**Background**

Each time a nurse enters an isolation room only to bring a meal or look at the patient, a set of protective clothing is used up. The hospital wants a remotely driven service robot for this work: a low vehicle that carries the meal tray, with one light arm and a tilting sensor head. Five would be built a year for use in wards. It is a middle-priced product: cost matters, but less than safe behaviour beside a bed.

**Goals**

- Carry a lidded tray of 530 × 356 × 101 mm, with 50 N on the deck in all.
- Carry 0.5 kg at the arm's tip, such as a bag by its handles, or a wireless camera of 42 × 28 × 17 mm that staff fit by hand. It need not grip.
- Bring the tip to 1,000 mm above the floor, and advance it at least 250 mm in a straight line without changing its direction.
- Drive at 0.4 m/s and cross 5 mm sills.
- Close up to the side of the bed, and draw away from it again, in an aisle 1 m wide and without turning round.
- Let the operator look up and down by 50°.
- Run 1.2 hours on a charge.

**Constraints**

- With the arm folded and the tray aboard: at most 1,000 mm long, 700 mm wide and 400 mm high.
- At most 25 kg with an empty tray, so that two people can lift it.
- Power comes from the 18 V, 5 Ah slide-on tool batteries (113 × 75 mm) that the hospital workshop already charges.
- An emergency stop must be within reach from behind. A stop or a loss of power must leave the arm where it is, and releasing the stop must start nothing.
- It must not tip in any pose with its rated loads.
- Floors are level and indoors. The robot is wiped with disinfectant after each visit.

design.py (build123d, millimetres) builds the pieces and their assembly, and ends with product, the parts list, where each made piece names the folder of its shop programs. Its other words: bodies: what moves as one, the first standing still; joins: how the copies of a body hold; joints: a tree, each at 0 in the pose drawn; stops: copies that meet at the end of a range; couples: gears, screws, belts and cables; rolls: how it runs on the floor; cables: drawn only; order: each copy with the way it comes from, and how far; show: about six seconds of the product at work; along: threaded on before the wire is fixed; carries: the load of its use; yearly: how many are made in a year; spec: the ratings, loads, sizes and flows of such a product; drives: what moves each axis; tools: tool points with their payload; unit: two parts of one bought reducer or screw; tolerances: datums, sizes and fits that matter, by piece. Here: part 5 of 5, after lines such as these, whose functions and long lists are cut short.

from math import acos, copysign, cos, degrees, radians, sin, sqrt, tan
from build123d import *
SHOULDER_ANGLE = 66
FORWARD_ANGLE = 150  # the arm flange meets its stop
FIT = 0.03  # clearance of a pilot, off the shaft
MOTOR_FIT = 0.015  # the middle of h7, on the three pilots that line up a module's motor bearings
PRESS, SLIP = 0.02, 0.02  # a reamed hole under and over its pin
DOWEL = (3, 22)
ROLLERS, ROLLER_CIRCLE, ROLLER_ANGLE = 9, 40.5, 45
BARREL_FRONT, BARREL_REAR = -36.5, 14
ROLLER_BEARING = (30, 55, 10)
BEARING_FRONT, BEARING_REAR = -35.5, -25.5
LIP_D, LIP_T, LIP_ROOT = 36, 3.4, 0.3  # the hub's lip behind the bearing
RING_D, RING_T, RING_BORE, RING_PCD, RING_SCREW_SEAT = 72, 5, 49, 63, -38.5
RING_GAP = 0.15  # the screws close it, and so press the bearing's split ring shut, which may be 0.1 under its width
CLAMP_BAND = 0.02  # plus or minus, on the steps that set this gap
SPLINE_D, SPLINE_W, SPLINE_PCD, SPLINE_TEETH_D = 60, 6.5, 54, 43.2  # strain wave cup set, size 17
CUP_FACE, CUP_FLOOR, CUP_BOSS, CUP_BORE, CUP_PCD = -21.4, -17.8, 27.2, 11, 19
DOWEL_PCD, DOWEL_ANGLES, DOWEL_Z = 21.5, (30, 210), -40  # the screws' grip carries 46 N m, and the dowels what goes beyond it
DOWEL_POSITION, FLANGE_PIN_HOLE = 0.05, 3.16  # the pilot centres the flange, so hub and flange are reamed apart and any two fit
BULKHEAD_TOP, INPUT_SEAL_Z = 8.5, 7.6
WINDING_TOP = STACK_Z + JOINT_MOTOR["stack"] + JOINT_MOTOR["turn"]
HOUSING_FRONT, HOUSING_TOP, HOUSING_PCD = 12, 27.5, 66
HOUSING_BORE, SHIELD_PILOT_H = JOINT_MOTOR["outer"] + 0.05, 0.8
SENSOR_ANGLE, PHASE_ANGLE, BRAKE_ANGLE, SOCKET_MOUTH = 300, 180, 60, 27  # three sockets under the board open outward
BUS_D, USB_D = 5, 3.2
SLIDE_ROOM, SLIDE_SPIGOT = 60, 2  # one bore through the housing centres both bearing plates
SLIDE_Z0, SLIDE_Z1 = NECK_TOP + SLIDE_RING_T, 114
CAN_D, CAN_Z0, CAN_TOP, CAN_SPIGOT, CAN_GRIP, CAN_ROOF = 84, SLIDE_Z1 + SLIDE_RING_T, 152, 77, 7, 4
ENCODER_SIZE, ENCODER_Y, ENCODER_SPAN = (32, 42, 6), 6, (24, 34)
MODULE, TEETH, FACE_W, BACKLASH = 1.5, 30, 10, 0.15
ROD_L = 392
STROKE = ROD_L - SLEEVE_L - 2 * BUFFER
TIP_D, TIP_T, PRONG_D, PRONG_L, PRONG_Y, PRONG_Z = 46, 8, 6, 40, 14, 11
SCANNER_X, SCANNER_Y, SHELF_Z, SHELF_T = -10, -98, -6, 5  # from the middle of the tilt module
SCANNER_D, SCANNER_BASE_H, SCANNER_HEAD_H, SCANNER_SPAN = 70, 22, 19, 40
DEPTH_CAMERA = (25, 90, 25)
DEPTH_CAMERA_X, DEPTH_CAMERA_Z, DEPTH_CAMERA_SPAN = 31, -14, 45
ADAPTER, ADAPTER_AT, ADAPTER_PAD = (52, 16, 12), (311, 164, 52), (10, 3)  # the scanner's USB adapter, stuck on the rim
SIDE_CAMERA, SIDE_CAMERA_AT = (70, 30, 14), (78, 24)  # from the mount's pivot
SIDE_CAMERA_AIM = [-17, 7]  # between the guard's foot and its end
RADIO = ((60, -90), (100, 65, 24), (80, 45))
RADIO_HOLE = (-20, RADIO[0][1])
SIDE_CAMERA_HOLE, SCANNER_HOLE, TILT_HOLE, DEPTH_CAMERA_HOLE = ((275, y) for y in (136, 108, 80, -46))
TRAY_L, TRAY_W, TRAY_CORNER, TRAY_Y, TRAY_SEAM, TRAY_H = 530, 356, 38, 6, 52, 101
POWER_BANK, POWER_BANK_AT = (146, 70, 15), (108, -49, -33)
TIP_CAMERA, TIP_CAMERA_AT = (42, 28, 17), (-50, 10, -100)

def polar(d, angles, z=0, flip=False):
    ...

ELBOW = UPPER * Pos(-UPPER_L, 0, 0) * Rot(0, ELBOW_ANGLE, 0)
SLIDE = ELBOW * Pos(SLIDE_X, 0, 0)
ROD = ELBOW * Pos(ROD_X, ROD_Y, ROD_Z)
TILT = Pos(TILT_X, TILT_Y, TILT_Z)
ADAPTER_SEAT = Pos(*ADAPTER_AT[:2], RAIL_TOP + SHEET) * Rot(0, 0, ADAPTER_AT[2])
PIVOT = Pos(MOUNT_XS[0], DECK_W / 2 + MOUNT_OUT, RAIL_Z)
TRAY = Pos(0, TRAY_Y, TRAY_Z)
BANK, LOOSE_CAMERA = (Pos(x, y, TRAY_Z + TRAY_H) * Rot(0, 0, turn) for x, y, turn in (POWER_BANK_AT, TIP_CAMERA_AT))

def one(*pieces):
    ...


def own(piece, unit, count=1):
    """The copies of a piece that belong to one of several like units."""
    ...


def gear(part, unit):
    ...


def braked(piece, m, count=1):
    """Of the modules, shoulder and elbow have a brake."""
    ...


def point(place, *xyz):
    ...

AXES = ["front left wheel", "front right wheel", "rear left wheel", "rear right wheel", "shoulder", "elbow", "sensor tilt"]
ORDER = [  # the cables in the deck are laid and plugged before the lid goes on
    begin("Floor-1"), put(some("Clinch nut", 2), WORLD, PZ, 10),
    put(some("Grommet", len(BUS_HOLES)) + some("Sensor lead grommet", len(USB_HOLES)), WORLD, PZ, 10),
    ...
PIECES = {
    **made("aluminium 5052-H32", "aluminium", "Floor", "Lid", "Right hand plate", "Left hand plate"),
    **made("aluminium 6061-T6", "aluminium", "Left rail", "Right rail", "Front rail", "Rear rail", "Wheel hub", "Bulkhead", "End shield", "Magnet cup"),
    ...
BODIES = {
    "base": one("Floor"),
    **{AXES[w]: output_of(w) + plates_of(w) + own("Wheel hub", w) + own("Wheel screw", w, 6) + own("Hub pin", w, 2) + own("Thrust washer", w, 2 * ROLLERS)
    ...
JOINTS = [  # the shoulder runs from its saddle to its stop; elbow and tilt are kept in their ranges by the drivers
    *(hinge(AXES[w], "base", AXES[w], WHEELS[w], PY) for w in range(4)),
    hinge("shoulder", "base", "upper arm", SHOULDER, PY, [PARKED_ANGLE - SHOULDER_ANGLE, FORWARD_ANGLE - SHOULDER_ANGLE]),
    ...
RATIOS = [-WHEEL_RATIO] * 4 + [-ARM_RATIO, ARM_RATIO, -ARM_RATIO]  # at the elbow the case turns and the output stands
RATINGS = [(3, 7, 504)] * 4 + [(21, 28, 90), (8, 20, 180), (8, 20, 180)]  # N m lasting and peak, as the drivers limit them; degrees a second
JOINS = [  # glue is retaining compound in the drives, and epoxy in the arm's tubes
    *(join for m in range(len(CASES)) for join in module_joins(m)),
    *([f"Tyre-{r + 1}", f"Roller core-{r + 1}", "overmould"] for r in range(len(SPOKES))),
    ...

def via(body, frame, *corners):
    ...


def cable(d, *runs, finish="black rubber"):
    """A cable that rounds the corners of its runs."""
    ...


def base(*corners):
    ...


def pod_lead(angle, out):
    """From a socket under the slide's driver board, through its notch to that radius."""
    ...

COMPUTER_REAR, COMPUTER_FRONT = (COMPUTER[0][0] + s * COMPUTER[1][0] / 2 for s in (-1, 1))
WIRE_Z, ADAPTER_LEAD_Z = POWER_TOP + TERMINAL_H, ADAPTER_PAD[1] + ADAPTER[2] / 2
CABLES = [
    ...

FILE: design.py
    cable(USB_D, pod_lead(SENSOR_ANGLE, 60), via("elbow", ELBOW, (-85, 12, 70), (-90, 0, 125)),
          via("elbow", SLIDE, (-55, ENCODER_Y, CAN_TOP + 3), (-ENCODER_SIZE[0] / 2, ENCODER_Y, CAN_TOP + 3))),
    cable(USB_D, base((COMPUTER_REAR, 5, 125), (20, 5, 125), (15, RADIO_HOLE[1], 136), (*RADIO_HOLE, 136), (*RADIO_HOLE, 98), (RADIO[0][0] - RADIO[1][0] / 2, RADIO_HOLE[1], 98))),
    cable(USB_D, base((COMPUTER_FRONT, 100, 130), (195, 100, 130), (235, SIDE_CAMERA_HOLE[1], 138), (*SIDE_CAMERA_HOLE, 138), (*SIDE_CAMERA_HOLE, 96), (305, 175, 96), (336, 196, 104)),
          via("side camera", PIVOT, (98, -22, 11), (98, SIDE_CAMERA_AT[1] - SIDE_CAMERA[1] / 2, 11))),
    cable(USB_D, base((COMPUTER_FRONT, 88, 126), (200, 88, 126), (240, SCANNER_HOLE[1], 138), (*SCANNER_HOLE, 138), (*SCANNER_HOLE, 96), (326, 112, 96), (330, 122, 128), (368, 140, 128), (384, 156, 138), (400, 198, 138), (380, 220, 140)),
          via("base", ADAPTER_SEAT, *((ADAPTER[0] / 2 + out, 0, ADAPTER_LEAD_Z) for out in (36, 0)))),
    cable(USB_D, via("base", ADAPTER_SEAT, *((-ADAPTER[0] / 2 - out, 0, ADAPTER_LEAD_Z) for out in (0, 8))), base((300, 100, 143), (300, 30, 143), (324, -20, 138), (326, -70, 110)),
          via("sensor head", TILT, (-35, -185, -45), (SCANNER_X, -170, 4), (SCANNER_X, SCANNER_Y - SCANNER_D / 2 - 1, 4))),
    cable(USB_D, base((COMPUTER_FRONT, 4, 128), (195, 4, 128), (235, DEPTH_CAMERA_HOLE[1], 138), (*DEPTH_CAMERA_HOLE, 138), (*DEPTH_CAMERA_HOLE, 96), (325, -72, 96)),
          via("sensor head", TILT, (10, -200, -45), (DEPTH_CAMERA_X + 12, -185, DEPTH_CAMERA_Z), (DEPTH_CAMERA_X + 12, SCANNER_Y - DEPTH_CAMERA[1] / 2, DEPTH_CAMERA_Z))),
    cable(3, via("base", BANK, (POWER_BANK[0] / 2 + 19, -17, 7), (POWER_BANK[0] / 2 + 50, -17, 7)), via("base", TRAY, (175, -215, TRAY_H + 2), (70, -195, TRAY_H + 2), (-30, -140, TRAY_H + 2), (-65, -170, TRAY_H + 2),
          (-75, -220, TRAY_H + 2), (-108, -208, TRAY_H + 4)), via("base", LOOSE_CAMERA, (110, 0, 7), (TIP_CAMERA[0] / 2, 0, 7)), finish="white rubber"),
]


# Tolerances
def size_band(d, z, band):
    """A bore or pilot round the piece's axis."""
    return {"at": [0, 0, z], "d": d, "size": band}


def clamp_step(d, z):
    """A face that sets the output bearing's clamping gap, from the piece's first datum."""
    return {"at": [d / 2, 0, z], "place": CLAMP_BAND}


def dowel_holes(d, z):
    return [{"at": point(place, 0, 0, 0), "d": d, "position": DOWEL_POSITION} for place in polar(DOWEL_PCD, DOWEL_ANGLES, z)]


TOLERANCES = {
    "Barrel": {"datums": [[RING_PCD / 2, 0, BARREL_FRONT], [ROLLER_BEARING[1] / 2, 0, BEARING_FRONT]], "features": [size_band(SPLINE_D, SPLINE_W, "H7"), clamp_step(RING_BORE + 2, BEARING_REAR)]},
    "Front ring": {"datums": [[RING_BORE / 2 + 1, 0, BEARING_FRONT]], "features": [clamp_step(RING_PCD, BARREL_FRONT - RING_GAP)]},
    "Output hub": {"datums": [[LIP_D / 2 - 1, 0, BEARING_REAR]], "features": [*dowel_holes(DOWEL[0] - PRESS, BEARING_REAR), clamp_step(CUP_BOSS, BEARING_FRONT + RING_GAP)]},
    "Output flange": {"features": dowel_holes(FLANGE_PIN_HOLE, DOWEL_Z)},
    "Bulkhead": {"features": [size_band(SPLINE_D - MOTOR_FIT, BULKHEAD_TOP - 1, "js7")]},
    "Stator housing": {"features": [size_band(SPLINE_D - MOTOR_FIT, BARREL_REAR - 1, "js7"), size_band(HOUSING_BORE, WINDING_TOP, "H7")]},
    "End shield": {"features": [size_band(HOUSING_BORE - MOTOR_FIT, HOUSING_TOP - SHIELD_PILOT_H / 2, "js7")]},
    "Slide housing": {"features": [size_band(SLIDE_ROOM, SLIDE_Z0 + SLIDE_SPIGOT / 2, "H7")]},
    "Slide base": {"features": [size_band(SLIDE_ROOM - FIT, SLIDE_Z0 + SLIDE_SPIGOT / 2, "h7")]},
    "Motor plate": {"features": [size_band(SLIDE_ROOM - FIT, SLIDE_Z1 - SLIDE_SPIGOT / 2, "h7")]},
}

product = {
    "name": "Hospital isolation room service robot",
    "yearly": 5,
    "pieces": PIECES,
    "bodies": BODIES,
    "joins": JOINS,
    "joints": JOINTS,
    "stops": [
        {"joint": "shoulder", "at": FORWARD_ANGLE - SHOULDER_ANGLE, "between": one("Arm flange", "Stop sleeve")},
        *({"joint": "reach", "at": end, "between": own("Buffer", k) + own("Guide bush", k)} for k, end in enumerate((0, -STROKE))),
        *({"joint": "camera aim", "at": end, "between": one("Side camera", "Guard")} for end in SIDE_CAMERA_AIM),
        {"joint": "battery", "at": 0, "between": one("Battery", "Battery socket")},
    ],
    "couples": [  # rotors and pinion are listed as following their joints, though it is they that drive
        *({"follows": f"{name} rotor", "drive": name, "ratio": RATIOS[m], "between": [gear("wave generator", m), gear("flexspline", m)], "unit": True} for m, name in enumerate(AXES)),
        {"follows": "pinion", "drive": "reach", "ratio": -degrees(2 / (MODULE * TEETH)), "between": one("Pinion", "Rack")},
    ],
    "drives": [
        *({"joint": name, "by": own("Motor stator", m) + own("Motor rotor", m), "rated": rated, "peak": peak, "speed": speed, "brake": bool(braked("Brake body", m))} for m, (name, (rated, peak, speed)) in enumerate(zip(AXES, RATINGS))),
        {"joint": "reach", "by": one("Slide motor stator", "Slide motor rotor"), "rated": 30, "peak": 80, "speed": 150, "brake": True},
        {"joint": "scan", "by": one("Scanner base", "Scanner head"), "rated": 0.005, "peak": 0.015, "speed": 3600, "brake": False},
    ],
    "tools": [{"on": "Fork tip-1", "at": point(ROD, ROD_L + TIP_T, 0, 0), "payload_kg": 0.5}],
    "rolls": {"along": [1, 0, 0], "wheels": [[AXES[w], *own("Tyre", w, ROLLERS)] for w in range(4)]},  # it also moves sideways and turns on the spot
    "carries": [{"on": ["Lid-1"], "newtons": 50}],
    "tolerances": TOLERANCES,
    "cables": CABLES,
    "order": ORDER,
    "show": [
        {"move": {"roll": 400, "scan": 720, "reach": -220, "elbow": -45}, "seconds": 1.8},
        {"move": {"shoulder": 40, "elbow": -114, "reach": -100, "sensor tilt": -40, "scan": 1440}, "seconds": 1.6},
        {"move": {"reach": 0, "sensor tilt": 25, "scan": 1800}, "seconds": 1},
        {"move": {"shoulder": -60, "elbow": -12, "sensor tilt": 0, "scan": 2520}, "seconds": 1.8},
        {"move": {"roll": 0, "shoulder": 0, "elbow": 0, "scan": 3240}, "seconds": 1.8},
    ],
    "spec": {"grams": 19000, "volts": 18, "watts": 60, "run_hours": 1.2},
}
